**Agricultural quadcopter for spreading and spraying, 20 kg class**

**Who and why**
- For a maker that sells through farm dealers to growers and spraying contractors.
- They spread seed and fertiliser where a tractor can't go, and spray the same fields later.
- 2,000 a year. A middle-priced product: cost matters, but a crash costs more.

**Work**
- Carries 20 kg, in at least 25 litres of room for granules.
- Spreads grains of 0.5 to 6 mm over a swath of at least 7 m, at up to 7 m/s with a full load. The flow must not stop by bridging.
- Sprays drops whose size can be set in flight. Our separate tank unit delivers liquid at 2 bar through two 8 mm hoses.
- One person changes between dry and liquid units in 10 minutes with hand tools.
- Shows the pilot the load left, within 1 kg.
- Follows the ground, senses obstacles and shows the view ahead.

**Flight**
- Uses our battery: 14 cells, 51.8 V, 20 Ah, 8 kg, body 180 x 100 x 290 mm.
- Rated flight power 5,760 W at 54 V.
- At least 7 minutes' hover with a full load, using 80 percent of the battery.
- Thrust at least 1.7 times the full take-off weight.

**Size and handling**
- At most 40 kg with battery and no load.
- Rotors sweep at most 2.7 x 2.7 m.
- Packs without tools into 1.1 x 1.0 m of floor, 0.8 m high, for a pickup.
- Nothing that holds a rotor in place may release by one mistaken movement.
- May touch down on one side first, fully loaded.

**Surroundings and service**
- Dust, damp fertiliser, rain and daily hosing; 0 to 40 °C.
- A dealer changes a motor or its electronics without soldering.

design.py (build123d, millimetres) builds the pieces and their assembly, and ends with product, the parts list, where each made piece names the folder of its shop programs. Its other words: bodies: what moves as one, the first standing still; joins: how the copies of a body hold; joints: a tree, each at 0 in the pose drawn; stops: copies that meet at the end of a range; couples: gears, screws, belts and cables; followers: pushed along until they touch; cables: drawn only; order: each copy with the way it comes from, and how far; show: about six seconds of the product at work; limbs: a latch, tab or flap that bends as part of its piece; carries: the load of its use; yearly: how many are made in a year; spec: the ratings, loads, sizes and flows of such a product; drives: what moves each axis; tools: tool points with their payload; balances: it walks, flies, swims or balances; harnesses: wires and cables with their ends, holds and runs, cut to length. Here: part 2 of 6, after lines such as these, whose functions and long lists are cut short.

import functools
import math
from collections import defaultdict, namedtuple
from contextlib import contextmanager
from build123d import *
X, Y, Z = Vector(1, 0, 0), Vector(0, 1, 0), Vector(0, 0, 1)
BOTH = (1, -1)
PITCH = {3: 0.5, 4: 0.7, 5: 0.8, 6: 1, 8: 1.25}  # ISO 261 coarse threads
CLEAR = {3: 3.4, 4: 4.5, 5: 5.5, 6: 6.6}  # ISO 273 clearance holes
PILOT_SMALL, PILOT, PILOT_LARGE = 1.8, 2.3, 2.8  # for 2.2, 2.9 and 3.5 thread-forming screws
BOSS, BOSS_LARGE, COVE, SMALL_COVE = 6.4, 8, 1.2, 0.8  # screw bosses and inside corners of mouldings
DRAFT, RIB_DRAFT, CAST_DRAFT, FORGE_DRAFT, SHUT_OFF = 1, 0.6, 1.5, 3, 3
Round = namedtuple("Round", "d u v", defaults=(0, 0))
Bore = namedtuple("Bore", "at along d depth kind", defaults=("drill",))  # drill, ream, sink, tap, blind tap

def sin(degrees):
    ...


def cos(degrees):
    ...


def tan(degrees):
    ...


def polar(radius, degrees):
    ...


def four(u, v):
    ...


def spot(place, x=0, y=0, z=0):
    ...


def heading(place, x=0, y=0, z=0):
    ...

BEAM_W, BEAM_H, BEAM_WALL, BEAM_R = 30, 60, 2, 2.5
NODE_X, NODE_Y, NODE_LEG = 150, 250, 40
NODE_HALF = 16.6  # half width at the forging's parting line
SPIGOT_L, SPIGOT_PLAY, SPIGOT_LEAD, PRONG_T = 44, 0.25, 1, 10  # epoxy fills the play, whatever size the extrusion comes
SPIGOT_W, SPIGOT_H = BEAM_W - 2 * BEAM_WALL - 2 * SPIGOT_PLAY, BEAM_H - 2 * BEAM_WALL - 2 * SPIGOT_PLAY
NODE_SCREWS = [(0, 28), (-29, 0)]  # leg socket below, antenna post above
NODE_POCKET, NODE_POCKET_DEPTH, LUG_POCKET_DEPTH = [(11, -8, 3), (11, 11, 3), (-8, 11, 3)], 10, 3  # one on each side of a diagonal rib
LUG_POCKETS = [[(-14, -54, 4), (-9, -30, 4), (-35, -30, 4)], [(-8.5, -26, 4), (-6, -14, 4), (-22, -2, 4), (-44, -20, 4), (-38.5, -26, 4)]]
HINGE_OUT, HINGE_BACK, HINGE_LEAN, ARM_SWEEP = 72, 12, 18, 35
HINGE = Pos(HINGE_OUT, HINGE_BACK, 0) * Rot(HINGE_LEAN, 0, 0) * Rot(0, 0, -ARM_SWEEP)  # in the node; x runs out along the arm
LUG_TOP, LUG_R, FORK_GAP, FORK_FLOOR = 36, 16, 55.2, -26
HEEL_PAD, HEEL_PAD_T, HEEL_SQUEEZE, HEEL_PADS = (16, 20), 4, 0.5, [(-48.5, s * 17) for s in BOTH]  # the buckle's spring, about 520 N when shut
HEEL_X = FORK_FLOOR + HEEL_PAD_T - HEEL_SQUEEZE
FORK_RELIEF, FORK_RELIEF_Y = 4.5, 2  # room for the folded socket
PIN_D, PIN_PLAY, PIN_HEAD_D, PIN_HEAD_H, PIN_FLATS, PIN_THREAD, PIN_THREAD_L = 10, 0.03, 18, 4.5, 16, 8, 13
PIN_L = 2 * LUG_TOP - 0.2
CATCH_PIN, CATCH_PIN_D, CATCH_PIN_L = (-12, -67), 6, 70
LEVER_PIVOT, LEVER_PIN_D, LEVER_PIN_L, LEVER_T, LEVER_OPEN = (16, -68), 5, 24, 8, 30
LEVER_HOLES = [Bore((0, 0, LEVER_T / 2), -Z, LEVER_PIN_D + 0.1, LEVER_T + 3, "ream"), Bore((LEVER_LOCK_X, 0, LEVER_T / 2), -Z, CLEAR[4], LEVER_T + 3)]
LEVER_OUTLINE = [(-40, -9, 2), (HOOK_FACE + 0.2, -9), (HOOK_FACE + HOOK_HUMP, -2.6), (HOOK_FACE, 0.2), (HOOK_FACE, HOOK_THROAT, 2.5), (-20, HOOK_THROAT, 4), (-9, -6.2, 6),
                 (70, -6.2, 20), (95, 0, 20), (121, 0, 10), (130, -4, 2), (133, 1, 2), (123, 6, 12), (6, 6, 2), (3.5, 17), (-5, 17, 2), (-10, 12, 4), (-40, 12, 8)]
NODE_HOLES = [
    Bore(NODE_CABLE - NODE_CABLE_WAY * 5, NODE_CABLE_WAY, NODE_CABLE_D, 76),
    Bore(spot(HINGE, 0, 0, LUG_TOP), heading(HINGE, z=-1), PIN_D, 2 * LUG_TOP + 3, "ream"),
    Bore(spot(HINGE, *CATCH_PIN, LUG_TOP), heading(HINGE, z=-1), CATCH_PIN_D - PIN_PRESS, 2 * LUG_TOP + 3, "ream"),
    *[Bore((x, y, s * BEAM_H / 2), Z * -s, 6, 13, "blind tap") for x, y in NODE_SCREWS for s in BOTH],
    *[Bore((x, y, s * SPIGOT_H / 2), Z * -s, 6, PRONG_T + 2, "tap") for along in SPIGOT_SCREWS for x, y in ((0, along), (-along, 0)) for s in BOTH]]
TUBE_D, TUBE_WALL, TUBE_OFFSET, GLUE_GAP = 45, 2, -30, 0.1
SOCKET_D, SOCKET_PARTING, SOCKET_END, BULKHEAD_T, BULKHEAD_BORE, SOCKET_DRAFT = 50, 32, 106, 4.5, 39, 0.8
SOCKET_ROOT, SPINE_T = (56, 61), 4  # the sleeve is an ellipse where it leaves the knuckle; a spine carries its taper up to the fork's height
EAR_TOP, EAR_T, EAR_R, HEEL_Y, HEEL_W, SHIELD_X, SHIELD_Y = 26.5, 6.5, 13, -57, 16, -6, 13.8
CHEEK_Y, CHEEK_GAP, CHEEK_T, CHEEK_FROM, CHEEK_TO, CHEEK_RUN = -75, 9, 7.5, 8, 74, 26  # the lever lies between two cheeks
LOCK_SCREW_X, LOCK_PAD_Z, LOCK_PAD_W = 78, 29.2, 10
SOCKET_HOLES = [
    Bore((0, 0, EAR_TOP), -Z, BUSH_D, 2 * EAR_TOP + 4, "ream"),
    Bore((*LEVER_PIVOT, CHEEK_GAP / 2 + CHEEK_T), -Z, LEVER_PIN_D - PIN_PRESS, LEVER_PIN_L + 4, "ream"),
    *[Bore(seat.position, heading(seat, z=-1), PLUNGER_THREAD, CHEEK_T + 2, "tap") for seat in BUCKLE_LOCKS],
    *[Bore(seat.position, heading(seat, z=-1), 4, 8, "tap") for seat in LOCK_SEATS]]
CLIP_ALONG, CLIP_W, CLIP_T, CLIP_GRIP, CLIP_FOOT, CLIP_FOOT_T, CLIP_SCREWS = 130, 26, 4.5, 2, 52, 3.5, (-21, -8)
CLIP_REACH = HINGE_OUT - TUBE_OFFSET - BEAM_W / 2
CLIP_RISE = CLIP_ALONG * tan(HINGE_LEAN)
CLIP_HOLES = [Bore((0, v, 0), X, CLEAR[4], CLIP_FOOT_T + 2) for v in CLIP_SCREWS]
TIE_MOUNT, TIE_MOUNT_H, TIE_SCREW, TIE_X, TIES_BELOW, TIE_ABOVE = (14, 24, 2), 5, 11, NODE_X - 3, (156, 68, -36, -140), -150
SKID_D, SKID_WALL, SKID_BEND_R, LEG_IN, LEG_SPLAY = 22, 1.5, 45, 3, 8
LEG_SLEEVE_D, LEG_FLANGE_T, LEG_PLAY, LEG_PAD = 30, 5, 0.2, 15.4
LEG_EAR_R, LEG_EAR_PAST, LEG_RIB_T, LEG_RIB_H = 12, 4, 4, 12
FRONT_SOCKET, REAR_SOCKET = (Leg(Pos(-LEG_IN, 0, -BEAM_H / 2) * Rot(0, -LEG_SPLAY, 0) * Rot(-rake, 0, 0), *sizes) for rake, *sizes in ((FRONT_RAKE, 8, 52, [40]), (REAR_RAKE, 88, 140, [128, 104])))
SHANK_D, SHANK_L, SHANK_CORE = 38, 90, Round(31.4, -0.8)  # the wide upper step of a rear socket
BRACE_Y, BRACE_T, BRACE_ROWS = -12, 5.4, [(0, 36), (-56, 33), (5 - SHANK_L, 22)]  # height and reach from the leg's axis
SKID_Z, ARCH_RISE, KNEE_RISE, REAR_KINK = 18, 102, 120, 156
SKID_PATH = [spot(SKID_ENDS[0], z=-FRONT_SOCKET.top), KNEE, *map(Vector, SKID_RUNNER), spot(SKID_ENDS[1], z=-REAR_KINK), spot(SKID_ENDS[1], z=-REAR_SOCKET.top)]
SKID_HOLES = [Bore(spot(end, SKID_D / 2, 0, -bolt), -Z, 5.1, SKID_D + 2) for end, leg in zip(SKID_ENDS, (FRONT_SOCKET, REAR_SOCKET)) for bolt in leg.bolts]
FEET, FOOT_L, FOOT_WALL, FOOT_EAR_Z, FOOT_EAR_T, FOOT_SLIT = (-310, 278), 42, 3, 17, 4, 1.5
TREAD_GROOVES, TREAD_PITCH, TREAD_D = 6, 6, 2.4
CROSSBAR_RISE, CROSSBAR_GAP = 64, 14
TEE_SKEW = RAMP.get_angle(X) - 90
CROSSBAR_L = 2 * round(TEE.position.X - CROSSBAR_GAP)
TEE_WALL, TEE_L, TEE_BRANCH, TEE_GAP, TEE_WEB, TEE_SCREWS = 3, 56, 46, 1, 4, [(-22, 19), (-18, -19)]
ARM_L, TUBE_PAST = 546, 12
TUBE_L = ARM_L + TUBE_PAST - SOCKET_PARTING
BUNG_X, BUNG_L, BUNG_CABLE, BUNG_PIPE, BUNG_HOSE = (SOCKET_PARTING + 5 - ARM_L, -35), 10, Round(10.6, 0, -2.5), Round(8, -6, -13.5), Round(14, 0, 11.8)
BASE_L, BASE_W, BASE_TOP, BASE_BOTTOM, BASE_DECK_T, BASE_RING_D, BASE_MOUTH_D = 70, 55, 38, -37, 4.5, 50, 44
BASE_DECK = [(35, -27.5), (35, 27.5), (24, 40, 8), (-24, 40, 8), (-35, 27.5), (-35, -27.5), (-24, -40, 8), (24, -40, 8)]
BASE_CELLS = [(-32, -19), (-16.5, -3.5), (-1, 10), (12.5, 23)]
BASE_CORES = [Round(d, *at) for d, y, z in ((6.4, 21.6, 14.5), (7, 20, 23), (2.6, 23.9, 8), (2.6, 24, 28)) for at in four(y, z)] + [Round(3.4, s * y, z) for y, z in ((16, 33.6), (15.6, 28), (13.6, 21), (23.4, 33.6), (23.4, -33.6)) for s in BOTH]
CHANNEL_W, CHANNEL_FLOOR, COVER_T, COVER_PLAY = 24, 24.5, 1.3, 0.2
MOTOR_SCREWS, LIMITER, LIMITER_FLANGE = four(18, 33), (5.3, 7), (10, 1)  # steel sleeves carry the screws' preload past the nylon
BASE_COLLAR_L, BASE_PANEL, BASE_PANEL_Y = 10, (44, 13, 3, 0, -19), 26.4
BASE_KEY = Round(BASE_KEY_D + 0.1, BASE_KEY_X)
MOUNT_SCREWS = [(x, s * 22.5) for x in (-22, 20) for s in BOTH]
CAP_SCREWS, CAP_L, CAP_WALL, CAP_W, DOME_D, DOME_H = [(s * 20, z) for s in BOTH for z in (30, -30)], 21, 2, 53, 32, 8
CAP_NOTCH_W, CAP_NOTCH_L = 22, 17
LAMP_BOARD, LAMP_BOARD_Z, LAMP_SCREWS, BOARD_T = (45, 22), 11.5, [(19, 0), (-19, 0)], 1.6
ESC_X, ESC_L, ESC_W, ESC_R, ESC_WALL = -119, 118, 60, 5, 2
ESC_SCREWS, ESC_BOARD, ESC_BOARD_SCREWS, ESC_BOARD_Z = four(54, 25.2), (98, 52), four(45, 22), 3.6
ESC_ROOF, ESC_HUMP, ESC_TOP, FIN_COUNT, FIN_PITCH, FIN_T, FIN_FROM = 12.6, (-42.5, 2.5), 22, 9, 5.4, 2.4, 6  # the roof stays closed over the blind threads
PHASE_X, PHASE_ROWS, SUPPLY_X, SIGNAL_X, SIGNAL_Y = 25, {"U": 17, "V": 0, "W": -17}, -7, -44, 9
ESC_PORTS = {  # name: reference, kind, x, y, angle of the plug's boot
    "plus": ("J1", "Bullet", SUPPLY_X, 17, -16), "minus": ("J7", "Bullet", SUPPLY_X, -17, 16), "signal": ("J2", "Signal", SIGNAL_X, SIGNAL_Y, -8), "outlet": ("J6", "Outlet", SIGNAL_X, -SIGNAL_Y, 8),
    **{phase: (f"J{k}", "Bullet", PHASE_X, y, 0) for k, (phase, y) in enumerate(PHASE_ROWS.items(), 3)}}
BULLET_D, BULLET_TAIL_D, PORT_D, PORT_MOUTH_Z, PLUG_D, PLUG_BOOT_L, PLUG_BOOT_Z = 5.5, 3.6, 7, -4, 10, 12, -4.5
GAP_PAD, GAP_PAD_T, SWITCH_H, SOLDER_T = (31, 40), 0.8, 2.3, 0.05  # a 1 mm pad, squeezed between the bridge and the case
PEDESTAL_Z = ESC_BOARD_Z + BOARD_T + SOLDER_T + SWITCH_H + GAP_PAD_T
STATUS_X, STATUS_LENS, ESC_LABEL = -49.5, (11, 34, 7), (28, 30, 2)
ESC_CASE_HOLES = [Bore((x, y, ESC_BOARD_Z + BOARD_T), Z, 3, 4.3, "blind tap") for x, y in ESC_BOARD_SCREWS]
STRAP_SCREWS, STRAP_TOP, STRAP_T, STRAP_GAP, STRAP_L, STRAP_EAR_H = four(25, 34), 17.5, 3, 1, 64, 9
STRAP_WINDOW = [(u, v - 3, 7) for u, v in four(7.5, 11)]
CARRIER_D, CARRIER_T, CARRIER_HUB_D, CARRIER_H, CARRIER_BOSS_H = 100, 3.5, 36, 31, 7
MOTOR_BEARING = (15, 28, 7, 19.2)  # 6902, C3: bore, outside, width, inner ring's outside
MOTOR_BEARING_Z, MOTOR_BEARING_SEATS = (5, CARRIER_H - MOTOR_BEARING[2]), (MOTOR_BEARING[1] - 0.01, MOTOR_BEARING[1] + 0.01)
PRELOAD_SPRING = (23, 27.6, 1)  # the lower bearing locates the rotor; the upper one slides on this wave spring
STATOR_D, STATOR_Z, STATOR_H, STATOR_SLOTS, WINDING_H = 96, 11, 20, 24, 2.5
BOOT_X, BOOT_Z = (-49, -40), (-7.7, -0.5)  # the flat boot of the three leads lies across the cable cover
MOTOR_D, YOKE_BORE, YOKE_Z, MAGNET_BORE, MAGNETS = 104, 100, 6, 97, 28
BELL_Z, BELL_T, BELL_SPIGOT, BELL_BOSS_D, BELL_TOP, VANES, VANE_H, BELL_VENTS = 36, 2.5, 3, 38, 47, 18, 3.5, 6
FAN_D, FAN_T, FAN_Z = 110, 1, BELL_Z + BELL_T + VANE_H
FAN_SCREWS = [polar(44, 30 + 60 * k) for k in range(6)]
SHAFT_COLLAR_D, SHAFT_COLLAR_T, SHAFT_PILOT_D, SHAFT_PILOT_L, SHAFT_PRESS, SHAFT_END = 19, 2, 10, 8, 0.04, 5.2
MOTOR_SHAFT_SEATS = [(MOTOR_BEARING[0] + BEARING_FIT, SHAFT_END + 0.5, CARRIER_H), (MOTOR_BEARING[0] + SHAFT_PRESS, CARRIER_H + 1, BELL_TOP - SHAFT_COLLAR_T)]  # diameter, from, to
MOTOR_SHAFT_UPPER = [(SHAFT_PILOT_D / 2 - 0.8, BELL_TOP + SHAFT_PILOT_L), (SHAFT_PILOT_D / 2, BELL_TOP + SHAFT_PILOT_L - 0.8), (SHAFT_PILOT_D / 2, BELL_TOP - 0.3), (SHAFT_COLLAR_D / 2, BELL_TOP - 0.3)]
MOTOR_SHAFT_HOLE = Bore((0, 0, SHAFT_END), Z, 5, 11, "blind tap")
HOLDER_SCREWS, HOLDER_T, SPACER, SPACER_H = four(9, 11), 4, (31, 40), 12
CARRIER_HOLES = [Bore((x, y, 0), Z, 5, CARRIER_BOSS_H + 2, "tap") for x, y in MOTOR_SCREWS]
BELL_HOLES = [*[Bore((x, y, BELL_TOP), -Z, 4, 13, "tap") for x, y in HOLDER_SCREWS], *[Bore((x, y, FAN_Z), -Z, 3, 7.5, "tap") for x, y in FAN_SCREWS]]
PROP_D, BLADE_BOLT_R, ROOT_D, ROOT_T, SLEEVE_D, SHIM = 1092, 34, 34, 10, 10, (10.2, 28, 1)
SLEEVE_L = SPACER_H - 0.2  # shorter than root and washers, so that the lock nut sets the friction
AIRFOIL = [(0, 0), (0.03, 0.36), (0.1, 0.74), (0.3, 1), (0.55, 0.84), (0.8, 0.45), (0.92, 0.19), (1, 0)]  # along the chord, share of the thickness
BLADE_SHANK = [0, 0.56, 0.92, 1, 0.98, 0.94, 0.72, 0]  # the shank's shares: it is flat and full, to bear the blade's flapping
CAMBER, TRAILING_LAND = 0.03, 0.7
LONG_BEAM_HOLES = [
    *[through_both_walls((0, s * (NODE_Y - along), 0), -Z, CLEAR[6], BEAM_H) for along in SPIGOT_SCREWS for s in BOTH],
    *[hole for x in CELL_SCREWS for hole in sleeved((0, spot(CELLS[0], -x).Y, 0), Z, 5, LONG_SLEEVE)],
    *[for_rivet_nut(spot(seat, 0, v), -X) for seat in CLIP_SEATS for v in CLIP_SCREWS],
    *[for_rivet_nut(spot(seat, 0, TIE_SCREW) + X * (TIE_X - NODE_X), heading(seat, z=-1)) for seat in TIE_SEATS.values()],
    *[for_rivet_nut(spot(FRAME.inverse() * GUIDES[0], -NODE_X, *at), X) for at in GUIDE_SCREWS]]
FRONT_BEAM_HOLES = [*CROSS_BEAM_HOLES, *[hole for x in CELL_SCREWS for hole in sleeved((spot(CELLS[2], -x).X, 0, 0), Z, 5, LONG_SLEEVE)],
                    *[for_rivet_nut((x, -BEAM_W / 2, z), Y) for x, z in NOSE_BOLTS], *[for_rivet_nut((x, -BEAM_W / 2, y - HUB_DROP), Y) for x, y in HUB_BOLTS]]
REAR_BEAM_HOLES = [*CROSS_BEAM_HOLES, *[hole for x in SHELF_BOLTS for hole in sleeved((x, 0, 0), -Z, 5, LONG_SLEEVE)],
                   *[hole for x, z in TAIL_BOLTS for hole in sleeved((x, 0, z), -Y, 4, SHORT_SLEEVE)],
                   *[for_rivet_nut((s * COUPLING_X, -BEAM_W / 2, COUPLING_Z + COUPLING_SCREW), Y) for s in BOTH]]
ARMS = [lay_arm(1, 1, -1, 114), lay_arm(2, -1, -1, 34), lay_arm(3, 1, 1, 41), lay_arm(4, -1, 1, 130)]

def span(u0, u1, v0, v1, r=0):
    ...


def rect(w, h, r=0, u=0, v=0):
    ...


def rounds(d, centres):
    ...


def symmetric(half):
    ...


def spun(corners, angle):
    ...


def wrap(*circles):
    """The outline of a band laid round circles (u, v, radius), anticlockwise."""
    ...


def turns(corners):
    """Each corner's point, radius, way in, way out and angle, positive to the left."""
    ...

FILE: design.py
def inset(shape, by):
    if isinstance(shape, Round):
        return shape._replace(d=shape.d - 2 * by)
    hand, corners = math.copysign(1, sum(t[4] for t in turns(shape))), []
    for point, r, a, b, angle in turns(shape):
        moved = point + Z.cross(a + b).normalized() * (hand * by / cos(angle / 2))
        corners.append((moved.X, moved.Y, r and max(r - by * math.copysign(1, angle * hand), 0.2)))
    return corners


def arcs(corners):
    """Start, middle, end and signed radius of each corner's fillet."""
    for point, r, a, b, angle in turns(corners):
        run = r * tan(abs(angle) / 2)
        middle = point + (b - a).normalized() * (r / cos(angle / 2) - r) if r else point
        yield point - a * run, middle, point + b * run, math.copysign(r, angle)


def sketch(plane, shape):
    if isinstance(shape, Round):
        return Face(Wire.make_circle(shape.d / 2, Plane((shape.u, shape.v, 0)))).moved(plane.location)
    fillets, edges = list(arcs(shape)), []
    for (start, middle, end, r), following in zip(fillets, fillets[1:] + fillets[:1]):
        if r:
            edges.append(Edge.make_three_point_arc(start, middle, end))
        if (following[0] - end).length > 1e-5:
            edges.append(Edge.make_line(end, following[0]))
    return Face(Wire(edges)).moved(plane.location)


def at_z(z=0):
    """Sketch plane with u = x and v = y."""
    return Plane.XY.offset(z)


def at_x(x=0):
    """Sketch plane with u = y and v = z."""
    return Plane.YZ.offset(x)


def at_y(y=0):
    """Sketch plane with u = x and v = z; heights count toward -y."""
    return Plane.XZ.offset(-y)


def pad(plane, height, *shapes, draft=0, back=0, edge=0, mode=Mode.ADD):
    """Extrudes outlines by height, and the other way by back; with draft they narrow away from the plane, and edge rounds their far end."""
    levels = sorted({-back, height, 0} if draft else {-back, height})
    if draft:
        bodies = [Solid.make_loft([sketch(plane.offset(h), inset(s, abs(h) * tan(draft))).outer_wire() for h in levels], True) for s in shapes]
    else:
        bodies = [Solid.extrude(sketch(plane.offset(levels[0]), s), plane.z_dir * (levels[1] - levels[0])) for s in shapes]
    if edge:
        bodies = [body.fillet(edge, body.faces().sort_by(Axis(plane.origin, plane.z_dir * height))[-1].edges()) for body in bodies]
    add(bodies, mode=mode)


def pocket(plane, height, *shapes, draft=0, back=0, edge=0):
    pad(plane, height, *shapes, draft=draft, back=back, edge=edge, mode=Mode.SUBTRACT)


def blend(*sections, mode=Mode.ADD):
    """Lofts straight from one (z, outline) to the next."""
    add(Solid.make_loft([sketch(at_z(z), shape).outer_wire() for z, shape in sections], True), mode=mode)


def trim(plane, shape, reach=600):
    """Keeps what lies within the outline, seen square to the plane."""
    pad(plane, reach, shape, back=reach, mode=Mode.INTERSECT)


def turned(profile, place=Location(), mode=Mode.ADD):
    """Revolves corners (radius, z) about the z axis of the place."""
    add(Solid.revolve(sketch(Plane.XZ, profile), 360, Axis.Z).moved(place), mode=mode)


def drill(holes):
    tools = []
    for hole in holes:
        plane = Plane(hole.at, z_dir=hole.along)
        tools.append(Solid.make_cylinder(hole.d / 2, hole.depth + 0.5, plane.offset(-0.5)))
        if hole.kind == "blind tap":
            core, run_out = (hole.d - PITCH[hole.d]) / 2, 3 * PITCH[hole.d]
            tools.append(Solid.make_cylinder(core, run_out, plane.offset(hole.depth)))
        if hole.kind == "sink":  # for an ISO 10642 head
            tools.append(Solid.make_cone(hole.d + 0.2, 0.2, hole.d, plane))
    add(tools, mode=Mode.SUBTRACT)


def faceted(half, radius, sides=BOTH):
    """A convex body with flat facets and round edges; half lists the centres of its corners on the +x side."""
    with BuildPart() as body:
        ConvexPolyhedron(sorted({(side * x, y, z) for x, y, z in half for side in sides}))
        offset(amount=radius, kind=Kind.ARC)
    return body.part


def creases(solid):
    """The edges at which two faces meet at an angle."""
    normals = defaultdict(list)
    for face in solid.faces():
        for edge in face.edges():
            normals[edge].append(face.normal_at(edge @ 0.5))
    return [edge for edge, pair in normals.items() if pair[0].get_angle(pair[-1]) > 5]


def cove(builder, where, radius=COVE):
    """Rounds those sharp inside corners of a moulding whose middle lies in the given place."""
    solid, normals = builder.solid(), defaultdict(list)
    for face in solid.faces():
        for edge in face.edges():
            if where(edge @ 0.5):
                normals[edge].append(face.normal_at(edge @ 0.5))
    corners = [edge for edge, pair in normals.items() if pair[0].get_angle(pair[-1]) > 50 and solid.is_inside(edge @ 0.5 + (pair[0] - pair[-1]) * 0.02)]
    add(solid.fillet(radius, corners), mode=Mode.REPLACE)


def other_hand(piece, about=Plane.YZ):
    with BuildPart() as part:
        add(piece)
        mirror(about=about, mode=Mode.REPLACE)
    return part.part


# ---------------------------------------------------------------- frame

def beam(plane, half_length, holes):
    section = rect(BEAM_W, BEAM_H, BEAM_R)
    with BuildPart() as part:
        pad(plane, half_length, section, back=half_length)
        pocket(plane, half_length, inset(section, BEAM_WALL), back=half_length)
        drill(holes)
    return part.part


def make_left_beam():
    return beam(at_y(), NODE_Y - NODE_LEG, LONG_BEAM_HOLES)


def make_right_beam():
    return other_hand(make_left_beam())


def make_front_beam():
    return beam(at_x(), NODE_X - NODE_LEG, FRONT_BEAM_HOLES)


def make_rear_beam():
    return beam(at_x(), NODE_X - NODE_LEG, REAR_BEAM_HOLES)


@functools.cache
def make_left_node(blank=False):
    """Corner of the frame with the arm's fork. Turned over, a front node is the rear node of the same side."""
    h, end, hinge = NODE_HALF, NODE_LEG + SPIGOT_L + 3, Plane(HINGE)
    catch = spot(HINGE, *CATCH_PIN)
    lean = LUG_TOP * sin(HINGE_LEAN)
    with BuildPart() as part:
        pad(at_z(), 70, wrap((catch.X + 1, catch.Y - lean, 11), (HINGE_OUT, HINGE_BACK - lean, LUG_R), (HINGE_OUT, HINGE_BACK + lean, LUG_R - 2), (19, NODE_LEG - 6, 5)),
            back=70, draft=FORGE_DRAFT)
        pad(at_z(), BEAM_H / 2, span(0, 30, -h, NODE_LEG - 2), back=BEAM_H / 2, draft=FORGE_DRAFT)
        pad(hinge, LUG_TOP, rect(300, 300), back=LUG_TOP, mode=Mode.INTERSECT)
        pad(at_z(), BEAM_H / 2, [(h, -h, 5), (h, end, 4), (-h, end, 4), (-h, h, 5), (-end, h, 4), (-end, -h, 4)], back=BEAM_H / 2, draft=FORGE_DRAFT)
        for s in BOTH:
            pocket(at_z(s * BEAM_H / 2), -s * NODE_POCKET_DEPTH, NODE_POCKET, spun(NODE_POCKET, 180), draft=7)
            pocket(hinge.offset(s * LUG_TOP), -s * LUG_POCKET_DEPTH, *LUG_POCKETS, draft=30)
        if not blank:
            pocket(hinge, FORK_GAP / 2, span(FORK_FLOOR, 60, -120, 60), back=FORK_GAP / 2)
            pocket(Plane(HINGE * at_x(FORK_FLOOR).location), -FORK_RELIEF, span(FORK_RELIEF_Y, 80, -FORK_GAP / 2, FORK_GAP / 2, 10))
            for plane in (at_y(NODE_LEG), at_x(-NODE_LEG)):
                pocket(plane, -SPIGOT_L - 4, rect(2 * h + 2, BEAM_H + 2))
                pad(plane, SPIGOT_LEAD - SPIGOT_L, rect(SPIGOT_W, SPIGOT_H, 2))
                pad(plane.offset(SPIGOT_LEAD - SPIGOT_L), -SPIGOT_LEAD, rect(SPIGOT_W, SPIGOT_H, 2), draft=45)
                pocket(plane, -SPIGOT_L, rect(BEAM_W, SPIGOT_H - 2 * PRONG_T))
            drill(NODE_HOLES)
    return part.part


def make_right_node(blank=False):
    return other_hand(make_left_node(blank))


def make_arm_clip(blank=False):
    """Holds the folded arm beside the long beam: the tube slides in over the stiff jaw and lifts the sprung one."""
    r, t, half, lip = TUBE_D / 2, CLIP_T, CLIP_W / 2, TUBE_D / 2 - CLIP_GRIP
    x, y, foot = CLIP_REACH, CLIP_RISE, CLIP_FOOT_T
    nose = x + math.sqrt(r ** 2 - lip ** 2) + 1
    with BuildPart() as part:
        pad(at_z(), half, Round(TUBE_D + 2 * t, x, y), span(0, foot, -CLIP_FOOT / 2 - 1, CLIP_FOOT / 2, 0.4),
            [(1, 3), (12, 3, 8), (x - 3, y - r - t + 0.5), (x - r - 2, y + 3), (12, 24.5, 5), (1, 24.5)], back=half, draft=RIB_DRAFT)
        pad(at_z(), half, [(x - 1, y + lip - 1), (nose + 4, y + lip - 1), (nose + 4, y + r + t - 0.2, 1.5), (x - 1, y + r + t - 0.2)], back=half, draft=RIB_DRAFT)
        pocket(at_z(), half, Round(TUBE_D, x, y), [(x - 2, y - r - 0.1), (x + 2, y - r - 0.1), (x + 5, y - r - 2), (x + 5, y - r - 8), (nose + 20, y - r - 8), (nose + 20, y + lip + 9), (nose, y + lip), (x - 2, y + lip)],
               [(foot, 6.5, 1.5), (11.7, 6.5, 5), (x - 7.5, y - 24.6, 0.7), (x - 23.4, y - 17.9, 20), (x - 27.5, y - 2, 1.5), (12.7, 21, 8), (foot, 21, 1.5)], back=half, draft=-0.8)
        if not blank:
            drill(CLIP_HOLES)
    return part.part


def make_tie_mount():
    width, length, t = TIE_MOUNT
    with BuildPart() as part:
        pad(at_z(), t, rect(width, length, 3, 0, 5))
        pad(at_z(), TIE_MOUNT_H, rect(6, 12, 1))
        pocket(at_x(), width, span(-3.5, 3.5, t, TIE_MOUNT_H - 1.3), back=width)
        pocket(at_z(), t, Round(CLEAR[4], 0, TIE_SCREW))
    return part.part


# ---------------------------------------------------------------- landing gear

def leg_flange(leg):
    return leg.lean.inverse() * Pos(0, 0, -BEAM_H / 2)


def bolt_pad(leg, bolt):
    """Half the width over the drafted pads at that bolt."""
    return LEG_PAD + (leg.bolts[0] - bolt) * tan(SOCKET_DRAFT)


def leg_holes(leg):
    flange = leg_flange(leg)
    return [Bore((0, 0, -leg.length), Z, SKID_D + LEG_PLAY, leg.length - leg.top + 16), *[Bore((bolt_pad(leg, bolt), 0, -bolt), -X, 5.1, 2 * bolt_pad(leg, bolt) + 2) for bolt in leg.bolts],
            *[Bore(spot(flange, x, y), heading(flange, z=-1), CLEAR[6], LEG_FLANGE_T + 2) for x, y in NODE_SCREWS]]


def ribbed_flange(leg, radius, top, *lobes):
    """Lies under the node; it is trimmed to the node's face once the sleeve is on it."""
    flange = leg_flange(leg)
    ears = [spot(flange, *(Vector(at) + Vector(at).normalized() * LEG_EAR_PAST - Z * LEG_FLANGE_T)) for at in NODE_SCREWS]
    outline = wrap((0, 0, radius), *[(ear.X, ear.Y, LEG_EAR_R) for ear in ears], *lobes)
    with BuildPart() as well:
        pad(at_z(top), -top - 30, inset(outline, LEG_RIB_T + 1), draft=-CAST_DRAFT)
        split(bisect_by=Plane(flange).offset(-LEG_FLANGE_T), keep=Keep.BOTTOM)
        if lobes:
            trim(at_z(), [(-80, BRACE_Y), (0, BRACE_Y), (0, 0), (50, 80), (-80, 80)])  # the well ends square to the shank
    with BuildPart() as part:
        pad(at_z(top), -top - 30, outline, draft=CAST_DRAFT)
        split(bisect_by=Plane(flange).offset(-LEG_RIB_H))
        add(well.part, mode=Mode.SUBTRACT)
    return part.part


@functools.cache
def make_leg_socket_a(blank=False):
    leg = FRONT_SOCKET
    with BuildPart() as part:
        add(ribbed_flange(leg, LEG_SLEEVE_D / 2 + 2.6, 20))
        pad(at_z(8), -leg.length - 8, Round(LEG_SLEEVE_D), draft=SOCKET_DRAFT)
        pad(at_z(-leg.bolts[0] - 6), leg.bolts[0] + 14, rect(2 * LEG_PAD - 0.3, 10, 2), draft=-SOCKET_DRAFT)
        split(bisect_by=Plane(leg_flange(leg)), keep=Keep.BOTTOM)
        if blank:
            pocket(at_z(8), -leg.length - 5, Round(SKID_D - 0.6), draft=CAST_DRAFT)
        else:
            drill(leg_holes(leg))
    return part.part


@functools.cache
def make_rear_leg_socket_a(blank=False):
    """A hollow, braced shank reaches down to the sleeve that holds the leg."""
    leg = REAR_SOCKET
    with BuildPart() as brace:
        pad(at_x(), -2 * SHANK_D, [(BRACE_Y + s * (BRACE_T / 2 + z * tan(DRAFT)), z) for s in BOTH for z in (0, -SHANK_L)[::s]])
        trim(at_y(), [(0, 0), *[(-reach, z) for z, reach in BRACE_ROWS], (0, BRACE_ROWS[-1][0])])
    with BuildPart() as part:
        add(ribbed_flange(leg, SHANK_D / 2 + 2.2, 24, (3 - BRACE_ROWS[0][1], BRACE_Y + 3.5, 8)))
        pad(at_z(12), -SHANK_L - 12, rect(SHANK_D - 1.4, SHANK_D, SHANK_D / 2 - 1.5, -0.7), draft=SOCKET_DRAFT)
        pad(at_z(-SHANK_L), SHANK_L - leg.length, Round(LEG_SLEEVE_D), draft=SOCKET_DRAFT)
        pad(at_z(-leg.bolts[0] - 6), leg.bolts[0] + 7 - SHANK_L, rect(2 * LEG_PAD - 0.3, 10, 2), draft=-SOCKET_DRAFT)
        add(brace.part)
        pad(at_z(30), -leg.length - 30, span(-80, bolt_pad(leg, -30), -80, 80), draft=SOCKET_DRAFT, mode=Mode.INTERSECT)  # a flat clears the node's fork
        split(bisect_by=Plane(leg_flange(leg)), keep=Keep.BOTTOM)
        turned([(0, 12), (SHANK_CORE.d / 2, 12), (SHANK_CORE.d / 2 - (SHANK_L + 7) * tan(DRAFT), 5 - SHANK_L), (SKID_D / 2 + 1.4, 4 - SHANK_L), (0, 4 - SHANK_L)], Pos(SHANK_CORE.u, 0, 0), Mode.SUBTRACT)
        if blank:
            pocket(at_z(4 - SHANK_L), SHANK_L - leg.length - 1, Round(SKID_D - 0.6), draft=CAST_DRAFT)
        else:
            drill(leg_holes(leg))
    return part.part


def make_rear_leg_socket_b(blank=False):
    return other_hand(make_rear_leg_socket_a(blank), Plane.XZ)


def make_leg_socket_b(blank=False):
    return other_hand(make_leg_socket_a(blank), Plane.XZ)


def make_skid():
    """Both legs and the arched runner of one side, bent in one plane."""
    with BuildPart() as part:
        with BuildLine() as path:
            FilletPolyline(*[(p.X, p.Y) for p in SKID_PATH], radius=SKID_BEND_R)
        with BuildSketch(Plane(SKID_PATH[0], z_dir=SKID_PATH[1] - SKID_PATH[0], x_dir=Z.cross(SKID_PATH[1] - SKID_PATH[0]))):
            Circle(SKID_D / 2)
            Circle(SKID_D / 2 - SKID_WALL, mode=Mode.SUBTRACT)
        sweep(path=path.wire())
        drill(SKID_HOLES)
    return part.part


def make_foot():
    r, ear = SKID_D / 2 + FOOT_WALL, FOOT_SLIT / 2 + FOOT_EAR_T
    with BuildPart() as part:
        pad(at_x(), FOOT_L / 2, wrap((0, 0, r), (-9, 2 - SKID_Z, 2), (9, 2 - SKID_Z, 2)), span(-ear, ear, 0, FOOT_EAR_Z + 6), back=FOOT_L / 2)
        trim(at_y(), symmetric([(FOOT_L / 2, -SKID_Z), (FOOT_L / 2, -8, 4), (6, FOOT_EAR_Z + 5.5, 5)]))
        pocket(at_x(), FOOT_L, Round(SKID_D), span(-FOOT_SLIT / 2, FOOT_SLIT / 2, 0, 30), back=FOOT_L)
        with GridLocations(TREAD_PITCH, 0, TREAD_GROOVES, 1):
            pocket(at_y(), r, Round(TREAD_D, 0, -SKID_Z - 0.2), back=r)
        pocket(at_y(), ear, Round(CLEAR[3], 0, FOOT_EAR_Z), back=ear)
    return part.part


def make_crossbar():
    with BuildPart() as part:
        with BuildSketch(Plane.YZ):
            Circle(SKID_D / 2)
            Circle(SKID_D / 2 - SKID_WALL, mode=Mode.SUBTRACT)
        extrude(amount=CROSSBAR_L / 2, both=True)
    return part.part


@functools.cache
def make_tee_shell_a():
    """Half of the clamp between crossbar and leg."""
    leg = Plane(Rot(0, 0, TEE_SKEW) * Plane.XZ.location)
    with BuildPart() as part:
        pad(leg, TEE_L / 2, Round(SKID_D + 2 * TEE_WALL + 0.6), back=TEE_L / 2)
        pad(at_x(), -TEE_BRANCH, Round(SKID_D + 2 * TEE_WALL))
        pad(at_z(), TEE_GAP / 2 + TEE_WEB, span(-TEE_BRANCH, 0, -TEE_L, TEE_L))
        pad(at_z(TEE_GAP / 2), 20, [*spun([(-24, 1 - TEE_L / 2), (18, 1 - TEE_L / 2), (18, TEE_L / 2 - 1), (-24, TEE_L / 2 - 1)], TEE_SKEW), (1 - TEE_BRANCH, 15), (1 - TEE_BRANCH, -15)],
            draft=2, mode=Mode.INTERSECT)
        pocket(leg, TEE_L, Round(SKID_D), back=TEE_L)
        pocket(at_x(1 - CROSSBAR_GAP), -TEE_BRANCH, Round(SKID_D))
        pocket(at_x(), -TEE_BRANCH, Round(SKID_D - 2))
        pocket(at_z(), 10, *rounds(CLEAR[4], TEE_SCREWS))
    return part.part


def make_tee_shell_b():
    return other_hand(make_tee_shell_a(), Plane.XY)


# ---------------------------------------------------------------- arm root

def socket_sleeve():
    """Tapers from the knuckle into the tube."""
    with BuildPart() as sleeve:
        for x, (width, height) in ((SOCKET_PARTING, SOCKET_ROOT), (SOCKET_END, (SOCKET_D, SOCKET_D))):
            with BuildSketch(Plane((x, TUBE_OFFSET, 0), Z, X)):
                Ellipse(height / 2, width / 2)
        loft(ruled=True)
    return sleeve.part


def fairing_core(rise, y, z):
    """Section of the hollow between the tube's seat and the knuckle's fairing"""
    half = [(y, z, 1), (rise - 5 - (z - 7) * tan(32), z, 1), (rise - 5, 7, 6)]
    return [*half, *[(u, -v, r) for u, v, r in reversed(half)]]


def make_arm_socket(blank=False):
    """Origin on the hinge pin. The heel meets the pads in the node's fork when the arm is open; a wall closes the knuckle round the pin."""
    parting, inner, stock = at_x(SOCKET_PARTING), SOCKET_PARTING - BULKHEAD_T, 0.5 * blank
    heel, depth, nose = HEEL_X - stock, SOCKET_PARTING - FORK_FLOOR + 1, CHEEK_TO + CHEEK_RUN
    room, wall, slit, shield = EAR_TOP - EAR_T, HEEL_Y + 5, CHEEK_GAP / 2 + 0.4, EAR_R - 4
    with BuildPart() as cheeks:
        pad(parting, nose - SOCKET_PARTING, *[span(CHEEK_Y, TUBE_OFFSET, s * CHEEK_GAP / 2, s * (CHEEK_GAP / 2 + CHEEK_T), 1) for s in BOTH], draft=SOCKET_DRAFT)
        trim(at_z(), [(0, CHEEK_Y - 1), (CHEEK_TO - 1, CHEEK_Y - 1), (nose, TUBE_OFFSET - 18), (0, TUBE_OFFSET - 18)])
    with BuildPart() as spine:
        pad(parting, LOCK_SCREW_X - 4 - SOCKET_PARTING, rect(SPINE_T, 3 * LUG_TOP, 0, TUBE_OFFSET), draft=SOCKET_DRAFT)
        trim(at_y(), [(x, s * z) for s in BOTH for x, z in ((SOCKET_PARTING - 1, LUG_TOP - 1), (LOCK_SCREW_X, LOCK_PAD_Z - 2))[::s]])
    with BuildPart() as part:
        pad(at_z(), EAR_TOP + 3 * stock, wrap((heel, HEEL_Y + 1, 0), (SOCKET_PARTING, HEEL_Y, 0), (SOCKET_PARTING, EAR_R + 1, 0), (0, 0, EAR_R), (heel, HEEL_Y + HEEL_W - 3.7 * stock, 0)),
            back=EAR_TOP + 3 * stock)
        if blank:
            pad(parting, -depth, rect(200, 2 * EAR_TOP + 2.4), draft=SOCKET_DRAFT, mode=Mode.INTERSECT)
        pocket(at_x(inner), -depth, [(shield, -room, 2), (shield, room, 2), (wall, room, 3), (wall, slit), (-70, slit), (-70, -slit), (wall, -slit), (wall, -room, 3)], draft=-SOCKET_DRAFT)
        pocket(at_x(SHIELD_X), -EAR_R, span(0, 20, -room, room), draft=-SHUT_OFF)
        add(socket_sleeve())
        add(Solid.make_loft([sketch(at_x(x), span(TUBE_OFFSET, y, -z, z, 2)).outer_wire() for x, y, z in ((SOCKET_PARTING, SHIELD_Y, EAR_TOP - 0.2), (SOCKET_PARTING + 30, -6, 10))], True))
        add(Solid.make_loft([sketch(at_x(x), fairing_core(*sizes)).outer_wire() for x, *sizes in
                             ((inner, 0, shield - 0.2, room - 1), (SOCKET_PARTING + 1, 0.3, shield - 0.6, room - 1.4), (SOCKET_PARTING + 17, 0.9, -0.8, 13))], True), mode=Mode.SUBTRACT)
        pad(parting, LOCK_SCREW_X + 5.5 - SOCKET_PARTING, rect(LOCK_PAD_W, 2 * LOCK_PAD_Z, 1.5, TUBE_OFFSET), draft=SOCKET_DRAFT)
        add(spine.part)
        add(cheeks.part)
        pad(parting, CHEEK_FROM - SOCKET_PARTING, *[span(CHEEK_Y, HEEL_Y + 3, s * CHEEK_GAP / 2, s * (CHEEK_GAP / 2 + CHEEK_T), 1) for s in BOTH], draft=SOCKET_DRAFT)
        pocket(parting, -BULKHEAD_T, Round(BULKHEAD_BORE - 1, TUBE_OFFSET), draft=-7)
        if blank:
            pocket(at_x(SOCKET_END), SOCKET_PARTING - SOCKET_END, Round(TUBE_D - 0.4, TUBE_OFFSET), draft=RIB_DRAFT)
        else:
            pocket(parting, SOCKET_END, Round(TUBE_D + GLUE_GAP, TUBE_OFFSET))
            pocket(at_x(SOCKET_END), -1, Round(TUBE_D + GLUE_GAP + 1, TUBE_OFFSET), draft=45)
            pocket(at_y(SHIELD_Y), -1, rect(2 * SOCKET_END, 2 * SOCKET_END))
            drill(SOCKET_HOLES)
    return part.part


def make_hinge_pin():
    r, thread, end = (PIN_D - PIN_PLAY) / 2, PIN_THREAD / 2, -PIN_L - PIN_THREAD_L
    with BuildPart() as part:
        turned([(0, PIN_HEAD_H), (PIN_HEAD_D / 2, PIN_HEAD_H), (PIN_HEAD_D / 2, 0), (r, 0), (r, 0.5 - PIN_L), (r - 0.5, -PIN_L), (thread, -PIN_L),
                (thread, end + 0.7), (thread - 0.7, end), (0, end)])
        trim(at_z(), rect(2 * PIN_HEAD_D, PIN_FLATS))
    return part.part


def make_buckle_lever():
    """Its hook is a cam that draws the node's catch pin; the horn stops it open, and a plunger locks it shut."""
    with BuildPart() as part:
        pad(at_z(), LEVER_T / 2, LEVER_OUTLINE, back=LEVER_T / 2)
        drill(LEVER_HOLES)
    return part.part


def make_heel_pad():
    return flat_piece(HEEL_PAD_T, rect(*HEEL_PAD, 1))


def arm_tube(roll):
    with BuildPart() as part:
        pad(at_x(TUBE_PAST), -TUBE_L, Round(TUBE_D))
        pocket(at_x(TUBE_PAST), -TUBE_L, Round(TUBE_D - 2 * TUBE_WALL))
        pocket(at_y(), TUBE_D, BASE_KEY, back=TUBE_D)
        pocket(Plane(Rot(roll, 0, 0)), TUBE_D, Round(4.8, LOCK_SCREW_X - ARM_L), back=TUBE_D)
    return part.part


def make_arm_tube_a():
    return arm_tube(ARMS[0].roll)


def make_arm_tube_b():
    return arm_tube(-ARMS[0].roll)


def make_tube_bung():
    with BuildPart() as part:
        pad(at_x(), BUNG_L / 2, Round(TUBE_D - 2 * TUBE_WALL + 0.6), back=BUNG_L / 2)
        pocket(at_x(), BUNG_L, BUNG_CABLE, inset(BUNG_PIPE, 0.15), BUNG_HOSE, back=BUNG_L)
    return part.part

# ---------------------------------------------------------------- arm end

def make_motor_base():
    deck, half = BASE_TOP - BASE_DECK_T, BASE_L / 2
    low = BASE_W / 2 - (deck - BASE_BOTTOM) * tan(RIB_DRAFT)
    with BuildPart() as part:
        pad(at_x(), half, symmetric([(low, BASE_BOTTOM), (BASE_W / 2, deck)]), back=half)
        pad(at_z(deck), BASE_DECK_T, BASE_DECK, draft=RIB_DRAFT)
        for x in (-10, 0, 10):  # gussets under the wings
            blend((deck, rect(2.8, 77, 0, x)), (6, rect(2.2, 53, 0, x)))
        pocket(at_z(BASE_TOP), -28.5, *[span(a, b, s * 14.6, s * 25, COVE) for a, b in BASE_CELLS for s in BOTH], draft=RIB_DRAFT)
        pocket(at_z(BASE_BOTTOM), 27, *[span(a, b, -24.8, 24.8, COVE) for a, b in BASE_CELLS], span(25.5, 32, -16, 16, COVE), draft=RIB_DRAFT)
        pad(at_z(BASE_BOTTOM), 27.5, *[span(x - 3.2, x + 4.5, y - math.copysign(3.2, y), y + math.copysign(3.8, y)) for x, y in MOUNT_SCREWS], draft=-RIB_DRAFT)
        pad(at_x(), half, Round(BASE_RING_D), back=half)
        pad(at_x(-half), -BASE_COLLAR_L, Round(BASE_RING_D + 1), draft=DRAFT)
        cove(part, lambda p: p.X < BASE_CELLS[-1][1] + 1 and abs(p.Y) < BASE_PANEL_Y, SMALL_COVE)
        pocket(at_x(-half), -BASE_COLLAR_L, rect(CHANNEL_W + 2, BASE_TOP, 0, 0, BASE_TOP - 5), draft=-DRAFT)
        pocket(at_z(CHANNEL_FLOOR), 20, rect(2 * BASE_L, CHANNEL_W), draft=-DRAFT)
        for s in BOTH:
            pocket(at_y(s * BASE_PANEL_Y), -s, rect(*BASE_PANEL), draft=-10)
        pocket(at_x(TUBE_PAST), -BASE_L, Round(TUBE_D + GLUE_GAP / 2), draft=-0.5)
        pocket(at_x(-half), -BASE_COLLAR_L, Round(TUBE_D + 1.1), draft=-RIB_DRAFT)
        pocket(at_x(TUBE_PAST), BASE_L, Round(BASE_MOUTH_D), span(1.5 - CHANNEL_W / 2, CHANNEL_W / 2 - 1.5, 0, 30), draft=-DRAFT)
        pocket(at_z(deck), BASE_DECK_T, *rounds(LIMITER[1] - 0.05, MOTOR_SCREWS))
        pocket(at_z(BASE_BOTTOM), 26, *rounds(PILOT_LARGE + 0.1, MOUNT_SCREWS), draft=RIB_DRAFT)
        pocket(at_x(half), -9.5, *rounds(PILOT, CAP_SCREWS))
        pocket(at_x(half), -9.5, *BASE_CORES, draft=DRAFT)
        pocket(at_y(), BASE_W, BASE_KEY, back=BASE_W)
    return part.part


def make_limiter():
    (bore, outside), (flange, t) = LIMITER, LIMITER_FLANGE
    with BuildPart() as part:
        turned([(bore / 2, t), (flange / 2, t), (flange / 2, 0), (outside / 2, 0), (outside / 2, -BASE_DECK_T), (bore / 2, -BASE_DECK_T)])
    return part.part


def make_cable_cover():
    start, half, height = BOOT_X[1] + COVER_PLAY, CHANNEL_W / 2 - COVER_PLAY, BASE_TOP - CHANNEL_FLOOR
    with BuildPart() as part:
        pad(at_z(CHANNEL_FLOOR), height, rect(4 * BASE_L, 2 * half), draft=RIB_DRAFT)
        pad(at_z(CHANNEL_FLOOR), height, span(start, BASE_L / 2, -CHANNEL_W, CHANNEL_W), draft=SHUT_OFF, mode=Mode.INTERSECT)
        pocket(at_z(CHANNEL_FLOOR), height - COVER_T, rect(4 * BASE_L, 2 * (half - COVER_T)), draft=RIB_DRAFT)
    return part.part


def make_lamp_cap():
    """Clear cap over the arm's end; z runs out along the arm, y up."""
    rim, roof = span(-CAP_W / 2, CAP_W / 2, BASE_BOTTOM, BASE_TOP - 0.3, 6), CAP_L - CAP_WALL
    r = DOME_D / 2
    with BuildPart() as skin:
        pad(at_z(), CAP_L, rim, draft=2)
        fillet(skin.edges().group_by(Axis.Z)[-1], 3)
        turned([(0, roof), (r + 0.5, roof), (r - 2, CAP_L + DOME_H, 8), (0, CAP_L + DOME_H)])
    with BuildPart() as part:
        add(skin.part)
        pocket(at_z(), roof, inset(rim, CAP_WALL), draft=2, edge=COVE)
        turned([(0, roof), (r - 1.5, roof), (r - 3.6, CAP_L + DOME_H - CAP_WALL, 6), (0, CAP_L + DOME_H - CAP_WALL)], mode=Mode.SUBTRACT)
        for u, v in CAP_SCREWS:  # screw niches in the corners
            su, sv = math.copysign(1, u), math.copysign(1, v)
            pad(at_z(), roof, span(u - su * 5, u + su * 10, v - sv * 5, v + sv * 11, 3), draft=-DRAFT)
            pocket(at_z(2.5), CAP_L, span(u - su * 3.2, u + su * 12, v - sv * 3.2, v + sv * 12, 2.5), draft=-DRAFT)
        add(skin.part, mode=Mode.INTERSECT)
        cove(part, lambda p: p.Z > 3, SMALL_COVE)
        pad(at_z(LAMP_BOARD_Z + BOARD_T), roof - LAMP_BOARD_Z - BOARD_T, *rounds(5.6, LAMP_SCREWS), draft=-DRAFT)
        pocket(at_z(LAMP_BOARD_Z), 8.5, *rounds(PILOT, LAMP_SCREWS))
        pocket(at_z(), 3, *rounds(CLEAR[3], CAP_SCREWS))
        pocket(at_z(), CAP_NOTCH_L, rect(CAP_NOTCH_W, 12, 0, 0, BASE_BOTTOM), draft=3)  # way out for hose and atomizer lead, and drain
    return part.part


def circuit_board(size, holes, wire_holes=()):
    with BuildPart() as part:
        with BuildSketch():
            Rectangle(*size)
            with Locations(*holes):
                Circle(1.6, mode=Mode.SUBTRACT)
            for at in wire_holes:
                with Locations(at):
                    Circle(BULLET_TAIL_D / 2 + 0.1, mode=Mode.SUBTRACT)
        extrude(amount=BOARD_T)
    return part.part


def make_lamp_board():
    return circuit_board(LAMP_BOARD, LAMP_SCREWS)


def make_controller_board():
    return circuit_board(ESC_BOARD, ESC_BOARD_SCREWS, [(x, y) for _, kind, x, y, _ in ESC_PORTS.values() if kind == "Bullet"])


def make_port_socket(tail=0):
    """Soldered to the controller's board; its mouth stands out of the potting."""
    with BuildPart() as part:
        pad(at_z(ESC_BOARD_Z), PORT_MOUTH_Z - ESC_BOARD_Z, Round(PORT_D))
        if tail:
            pad(at_z(ESC_BOARD_Z), tail, Round(BULLET_TAIL_D))
        pocket(at_z(PORT_MOUTH_Z), ESC_BOARD_Z - PORT_MOUTH_Z - 0.8, Round(BULLET_D))
    return part.part


def make_port_plug(boot):
    """Moulded on its lead. Its cup seals on the potting, and the tray's floor keeps it in."""
    r, floor = PLUG_D / 2, CHANNEL_FLOOR - BASE_TOP
    with BuildPart() as part:
        turned([(0, floor), (r, floor, 1), (r, 0), (0, 0)])
        pad(at_x(), PLUG_BOOT_L, Round(boot - 1, 0, PLUG_BOOT_Z))
        for x in (6, 8, 10):
            pad(at_x(x), 1, Round(boot, 0, PLUG_BOOT_Z))
        pocket(at_z(), PORT_MOUTH_Z, Round(PORT_D))
        pad(at_z(PORT_MOUTH_Z), ESC_BOARD_Z - PORT_MOUTH_Z - 1, Round(BULLET_D + 0.02))
    return part.part


def make_controller_tray():
    rim, floor, ear = rect(ESC_L, ESC_W, ESC_R), TUBE_D / 2 + 0.3, STRAP_TOP + STRAP_GAP
    with BuildPart() as part:
        pad(at_z(floor), BASE_TOP - floor, inset(rim, -0.2), draft=RIB_DRAFT)
        pocket(at_z(BASE_TOP), CHANNEL_FLOOR - BASE_TOP, inset(rim, ESC_WALL), draft=RIB_DRAFT)
        pad(at_z(BASE_TOP), CHANNEL_FLOOR - BASE_TOP, *[rect(BOSS + 0.6, BOSS + 0.4, 2.6, x * 1.01, y * 1.02) for x, y in ESC_SCREWS], draft=-RIB_DRAFT)
        for x, y in STRAP_SCREWS[:2]:
            pad(at_z(floor), ear - floor, rect(11, 2 * y + 11, 5, x), draft=DRAFT)
            pad(at_z(floor), 11 - floor, *[rect(2.2, 43, 0, x + s * 4) for s in BOTH], draft=RIB_DRAFT)
        pocket(at_x(), ESC_L, Round(TUBE_D), back=ESC_L)
        pocket(at_z(BASE_TOP), CHANNEL_FLOOR - BASE_TOP, span(ESC_L / 2 - 5, ESC_L, -22.2, 22.2), draft=DRAFT)
        pocket(at_z(BASE_TOP), -9, *rounds(PILOT, ESC_SCREWS))
        pocket(at_z(ear), 5, *rounds(3.9, STRAP_SCREWS))
        pocket(at_z(floor), 3, *rounds(4, [(x, y) for x in (-52, -35, -17) for y in (-17, -3, 3, 17)]), rect(16, 26, 4, 8), draft=-DRAFT)  # drains
    return part.part


def strap_seat():
    mouth = TUBE_D / 2 + STRAP_TOP * tan(SHUT_OFF)
    return wrap((0, 0, TUBE_D / 2), (mouth, STRAP_TOP, 0), (-mouth, STRAP_TOP, 0))


def make_controller_strap():
    r, lean = TUBE_D / 2, STRAP_TOP * tan(SHUT_OFF)
    with BuildPart() as part:
        pad(at_x(), STRAP_L / 2, wrap((0, 0, r + STRAP_T), (r + STRAP_T + lean, STRAP_TOP, 0), (-r - STRAP_T - lean, STRAP_TOP, 0)), back=STRAP_L / 2)
        trim(at_y(), symmetric([(19, -r - 5), (STRAP_L / 2 - 0.5, 6), (STRAP_L / 2 - 0.2, STRAP_TOP)]))
        pad(at_z(STRAP_TOP), -STRAP_EAR_H, *rounds(BOSS_LARGE + 1, STRAP_SCREWS), *[rect(4, 2 * y, 0, x) for x, y in STRAP_SCREWS[:2]], draft=DRAFT)
        pocket(at_x(), STRAP_L, strap_seat(), back=STRAP_L)
        pocket(at_z(STRAP_TOP), -STRAP_EAR_H, *rounds(PILOT_LARGE - 0.1, STRAP_SCREWS), draft=-RIB_DRAFT)
        pocket(at_y(), TUBE_D, STRAP_WINDOW, back=TUBE_D, draft=-DRAFT)
    return part.part


def controller_room():
    return rect(ESC_BOARD[0] + 2, ESC_W - 2 * ESC_WALL - 1, 2), rect(ESC_L - 5, 40, 2)


def make_controller_potting():
    """Poured until it fills the case to the rim; only the layer under the board is drawn"""
    with BuildPart() as part:
        pad(at_z(), ESC_BOARD_Z, *controller_room(), draft=3)
        pocket(at_z(), ESC_BOARD_Z, *[Round(PORT_D, x, y) for _, _, x, y, _ in ESC_PORTS.values()])
        pocket(at_z(ESC_BOARD_Z), -1.8, *rounds(5.8, ESC_BOARD_SCREWS))
    return part.part


def make_controller_case(blank=False):
    rim, (hump0, hump1), seat = rect(ESC_L, ESC_W, ESC_R), ESC_HUMP, ESC_BOARD_Z + BOARD_T
    with BuildPart() as part:
        pad(at_z(), ESC_ROOF, rim, draft=2)
        pad(at_z(ESC_ROOF), ESC_TOP - ESC_ROOF, span(hump0, hump1, 2 - ESC_W / 2, ESC_W / 2 - 2, 4), draft=10)
        pad(at_z(ESC_ROOF), ESC_TOP - ESC_ROOF - 1, *[rect(FIN_T, ESC_W - 4, 1, FIN_FROM + k * FIN_PITCH) for k in range(FIN_COUNT)], draft=2.5)
        trim(at_x(), symmetric([(ESC_W, 0), (ESC_W / 2, ESC_ROOF + 4), (ESC_W / 2 - 7, ESC_TOP + 1)]))
        pocket(at_z(ESC_TOP), -0.4, rect(*ESC_LABEL, (hump0 + hump1) / 2), draft=10)
        pocket(at_z(), ESC_ROOF - ESC_WALL, *controller_room(), draft=3)
        pocket(at_z(ESC_ROOF - ESC_WALL), ESC_TOP - ESC_ROOF, span(hump0 + 2, hump1 - 2, 4.5 - ESC_W / 2, ESC_W / 2 - 4.5, 3), draft=10)
        pad(at_z(seat), ESC_ROOF - ESC_WALL - seat, *[rect(9, 9.5, 3, x + math.copysign(1.5, x), y + math.copysign(1.7, y)) for x, y in ESC_BOARD_SCREWS], draft=-3)
        pad(at_z(PEDESTAL_Z), ESC_ROOF - ESC_WALL - PEDESTAL_Z, rect(*GAP_PAD, 1, PHASE_X), draft=-3)
        pocket(at_z(2.5), ESC_ROOF, *[rect(14, 14, 3, x + math.copysign(4, x), y + math.copysign(4, y)) for x, y in ESC_SCREWS], draft=-2)
        pocket(at_z(), ESC_ROOF, *rounds(CLEAR[3] + 0.2, ESC_SCREWS), Round(6, STATUS_X + 2), draft=2)
        if not blank:
            drill(ESC_CASE_HOLES)
    return part.part


def make_gap_pad():
    with BuildPart() as part:
        pad(at_z(PEDESTAL_Z), -GAP_PAD_T, rect(*GAP_PAD, 1, PHASE_X))
    return part.part


def make_status_lens():
    w, length, h = STATUS_LENS
    with BuildPart() as part:
        pad(at_z(), h, rect(w, length, 3), draft=8)
        pocket(at_z(), h - 1.5, rect(w - 3, length - 3, 1.5), draft=8)
    return part.part


# ---------------------------------------------------------------- motor and propeller

def carrier_shoulders():
    return MOTOR_BEARING_Z[0] + MOTOR_BEARING[2], MOTOR_BEARING_Z[1] - PRELOAD_SPRING[2]


def make_motor_carrier(blank=False):
    stock, hub, (tight, seat) = 0.5 * blank, CARRIER_HUB_D / 2, (d / 2 for d in MOTOR_BEARING_SEATS)
    shoulder, high = carrier_shoulders()
    with BuildPart() as part:
        turned([(tight - stock, 0), (CARRIER_D / 2, 0), (CARRIER_D / 2 - 0.1, CARRIER_T), (hub + 2.3, CARRIER_T, 1.5), (hub + 2, STATOR_Z + stock), (hub + 1.6 * stock, STATOR_Z + stock),
                *([(hub + 0.3, CARRIER_H + stock), (seat - 0.3, CARRIER_H + stock)] if blank else [(hub, CARRIER_H - 0.5), (hub - 0.5, CARRIER_H), (seat + 0.4, CARRIER_H), (seat, CARRIER_H - 0.4)]),
                (seat - 1.2 * stock, high + stock), (seat - 1.9, high + stock), (seat - 1.5, shoulder - stock), (tight - 1.8 * stock, shoulder - stock)])
        pad(at_z(CARRIER_T), CARRIER_BOSS_H - CARRIER_T, *rounds(10, MOTOR_SCREWS), draft=3)
        pocket(at_z(), CARRIER_T, rect(21, 2 * PHASE_ROWS["U"] + 11, 2, -45.5), *rounds(12, [polar(36, a) for a in (-25, 25, 90, 205, 270)]), draft=-3)
        if not blank:
            drill(CARRIER_HOLES)
    return part.part


def make_stator():
    """Wound 96 x 20 stack with the boot of its three leads."""
    (start, end), (low, high), y = BOOT_X, BOOT_Z, PHASE_ROWS["U"]
    with BuildPart() as part:
        with BuildSketch(at_z(STATOR_Z)):
            Circle(STATOR_D / 2)
            Circle(CARRIER_HUB_D / 2 + 0.02, mode=Mode.SUBTRACT)
            with PolarLocations(STATOR_D / 2 - 6, STATOR_SLOTS, 180 / STATOR_SLOTS):
                Rectangle(16, 1.6, mode=Mode.SUBTRACT)
            with PolarLocations(25, 8):
                Circle(4, mode=Mode.SUBTRACT)
        extrude(amount=STATOR_H)
        with PolarLocations(0, STATOR_SLOTS):
            pad(at_x(33), 12, rect(6.6, STATOR_H + 2 * WINDING_H, 0, 0, STATOR_Z + STATOR_H / 2))
        pad(at_y(y), 4, [(-36, STATOR_Z + 1), (-42, STATOR_Z + 1), (-42, low + 2), (-36, low + 2, 3)], back=4)
        pad(at_x(start), end - start, span(-y - 4.5, y + 4.5, low, high, 1.5))
    return part.part


def make_magnet_ring():
    with BuildPart() as part:
        turned(span(YOKE_BORE / 2, MOTOR_D / 2, YOKE_Z, BELL_Z))
        with PolarLocations(0, MAGNETS):
            pad(at_z(STATOR_Z), STATOR_H, span(MAGNET_BORE / 2, YOKE_BORE / 2 + 0.5, -4.5, 4.5))
    return part.part


def make_motor_bell(blank=False):
    """Carries the magnet ring and the propeller; its vanes draw air through the windings."""
    stock, bore, top, spigot = 0.5 * blank, MOTOR_BEARING[0] / 2, BELL_Z + BELL_T, YOKE_BORE / 2 - 0.02
    seat = [(bore - 0.9, BELL_TOP + stock)] if blank else [(bore, BELL_TOP - SHAFT_COLLAR_T), (SHAFT_COLLAR_D / 2 + 0.2, BELL_TOP - SHAFT_COLLAR_T), (SHAFT_COLLAR_D / 2 + 0.2, BELL_TOP)]
    with BuildPart() as part:
        turned([(bore - 0.8 * stock, CARRIER_H - stock), *seat, (BELL_BOSS_D / 2, BELL_TOP + stock), (BELL_BOSS_D / 2 + 0.4, top, 1), (MOTOR_D / 2 - 0.2, top), (MOTOR_D / 2, BELL_Z - stock),
                (spigot + 1.2 * stock, BELL_Z - stock), (spigot + 0.8 * stock, BELL_Z - BELL_SPIGOT), (spigot - 2, BELL_Z - BELL_SPIGOT), (spigot - 2.3, BELL_Z),
                (16.5, BELL_Z), (16, BELL_TOP - 4.5), (11.2, BELL_TOP - 4.5), (10.6, CARRIER_H + 1), (9.5 - 1.1 * stock, CARRIER_H - stock)])
        pad(at_z(BELL_Z), BELL_TOP - BELL_Z - 3, *rounds(8, HOLDER_SCREWS), draft=-2)
        with PolarLocations(0, VANES, 10):
            pad(at_z(top), VANE_H, span(39, MOTOR_D / 2 - 0.8, -0.9, 0.9), draft=3)
        pad(at_z(top), VANE_H, *rounds(7, FAN_SCREWS), draft=3)
        with PolarLocations(30, BELL_VENTS):
            pocket(at_z(BELL_Z), BELL_T, Round(15), draft=-4)
        if not blank:
            drill(BELL_HOLES)
    return part.part


def make_fan_cover():
    with BuildPart() as part:
        with BuildSketch():
            Circle(FAN_D / 2)
            Circle(BELL_BOSS_D / 2 + 1, mode=Mode.SUBTRACT)
            with Locations(*FAN_SCREWS):
                Circle(CLEAR[3] / 2, mode=Mode.SUBTRACT)
        extrude(amount=FAN_T)
    return part.part


def motor_shaft_lower(stock=0):
    return [(MOTOR_BEARING[0] / 2 - 0.5, SHAFT_END), *[(d / 2 + stock, z) for d, *ends in MOTOR_SHAFT_SEATS for z in ends], (SHAFT_COLLAR_D / 2, BELL_TOP - SHAFT_COLLAR_T)]


def make_motor_shaft():
    with BuildPart() as part:
        turned([(0, SHAFT_END), *motor_shaft_lower(), *reversed(MOTOR_SHAFT_UPPER), (0, BELL_TOP + SHAFT_PILOT_L)])
        drill([MOTOR_SHAFT_HOLE])
    return part.part


def make_holder_plate():
    with BuildPart() as part:
        pad(at_z(), HOLDER_T, holder_outline())
        pocket(at_z(), HOLDER_T, *holder_holes())
    return part.part


def holder_outline():
    return wrap((BLADE_BOLT_R, 0, 14), (0, 4, 16), (-BLADE_BOLT_R, 0, 14), (0, -4, 16))


def holder_holes():
    return [Round(SHAFT_PILOT_D + 0.3), *rounds(CLEAR[4], HOLDER_SCREWS), *rounds(6.3, [(s * BLADE_BOLT_R, 0) for s in BOTH])]


def make_holder_spacer():
    """Stands between the holder plates and stops the folded blades."""
    with BuildPart() as part:
        pad(at_z(), SPACER_H / 2, rect(*SPACER, 2), back=SPACER_H / 2, draft=CAST_DRAFT)
        pocket(at_z(), SPACER_H / 2, *holder_holes()[:5], *[rect(5, 12, 0, s * 10.3) for s in BOTH], *[rect(8, 9, 0, 0, s * 12.5) for s in BOTH],
               *[rect(7, 3, 0, *at) for at in four(10, 16.5)], back=SPACER_H / 2, draft=-2)
    return part.part


def make_blade_sleeve():
    return ring(6.2, SLEEVE_D - 0.1, SLEEVE_L)


def blade_section(x, lead, trail, pitch, thick, rise, shank=0):
    def surface(side):
        points = []
        for (along, slim), full in zip(AIRFOIL, BLADE_SHANK):
            y, share = lead + (trail - lead) * along, slim + shank * (full - slim)
            arch = 4 * CAMBER * (lead - trail) * along * (1 - along) * min(pitch / 6, 1)
            points.append(Vector(x, y, rise + y * tan(pitch) + arch + side * (share * thick + along * TRAILING_LAND) / 2))
        return Edge.make_spline(points, parameters=[along for along, _ in AIRFOIL])
    upper, lower = surface(1), surface(-1)
    return Wire([upper, Edge.make_line(upper @ 1, lower @ 1), lower])
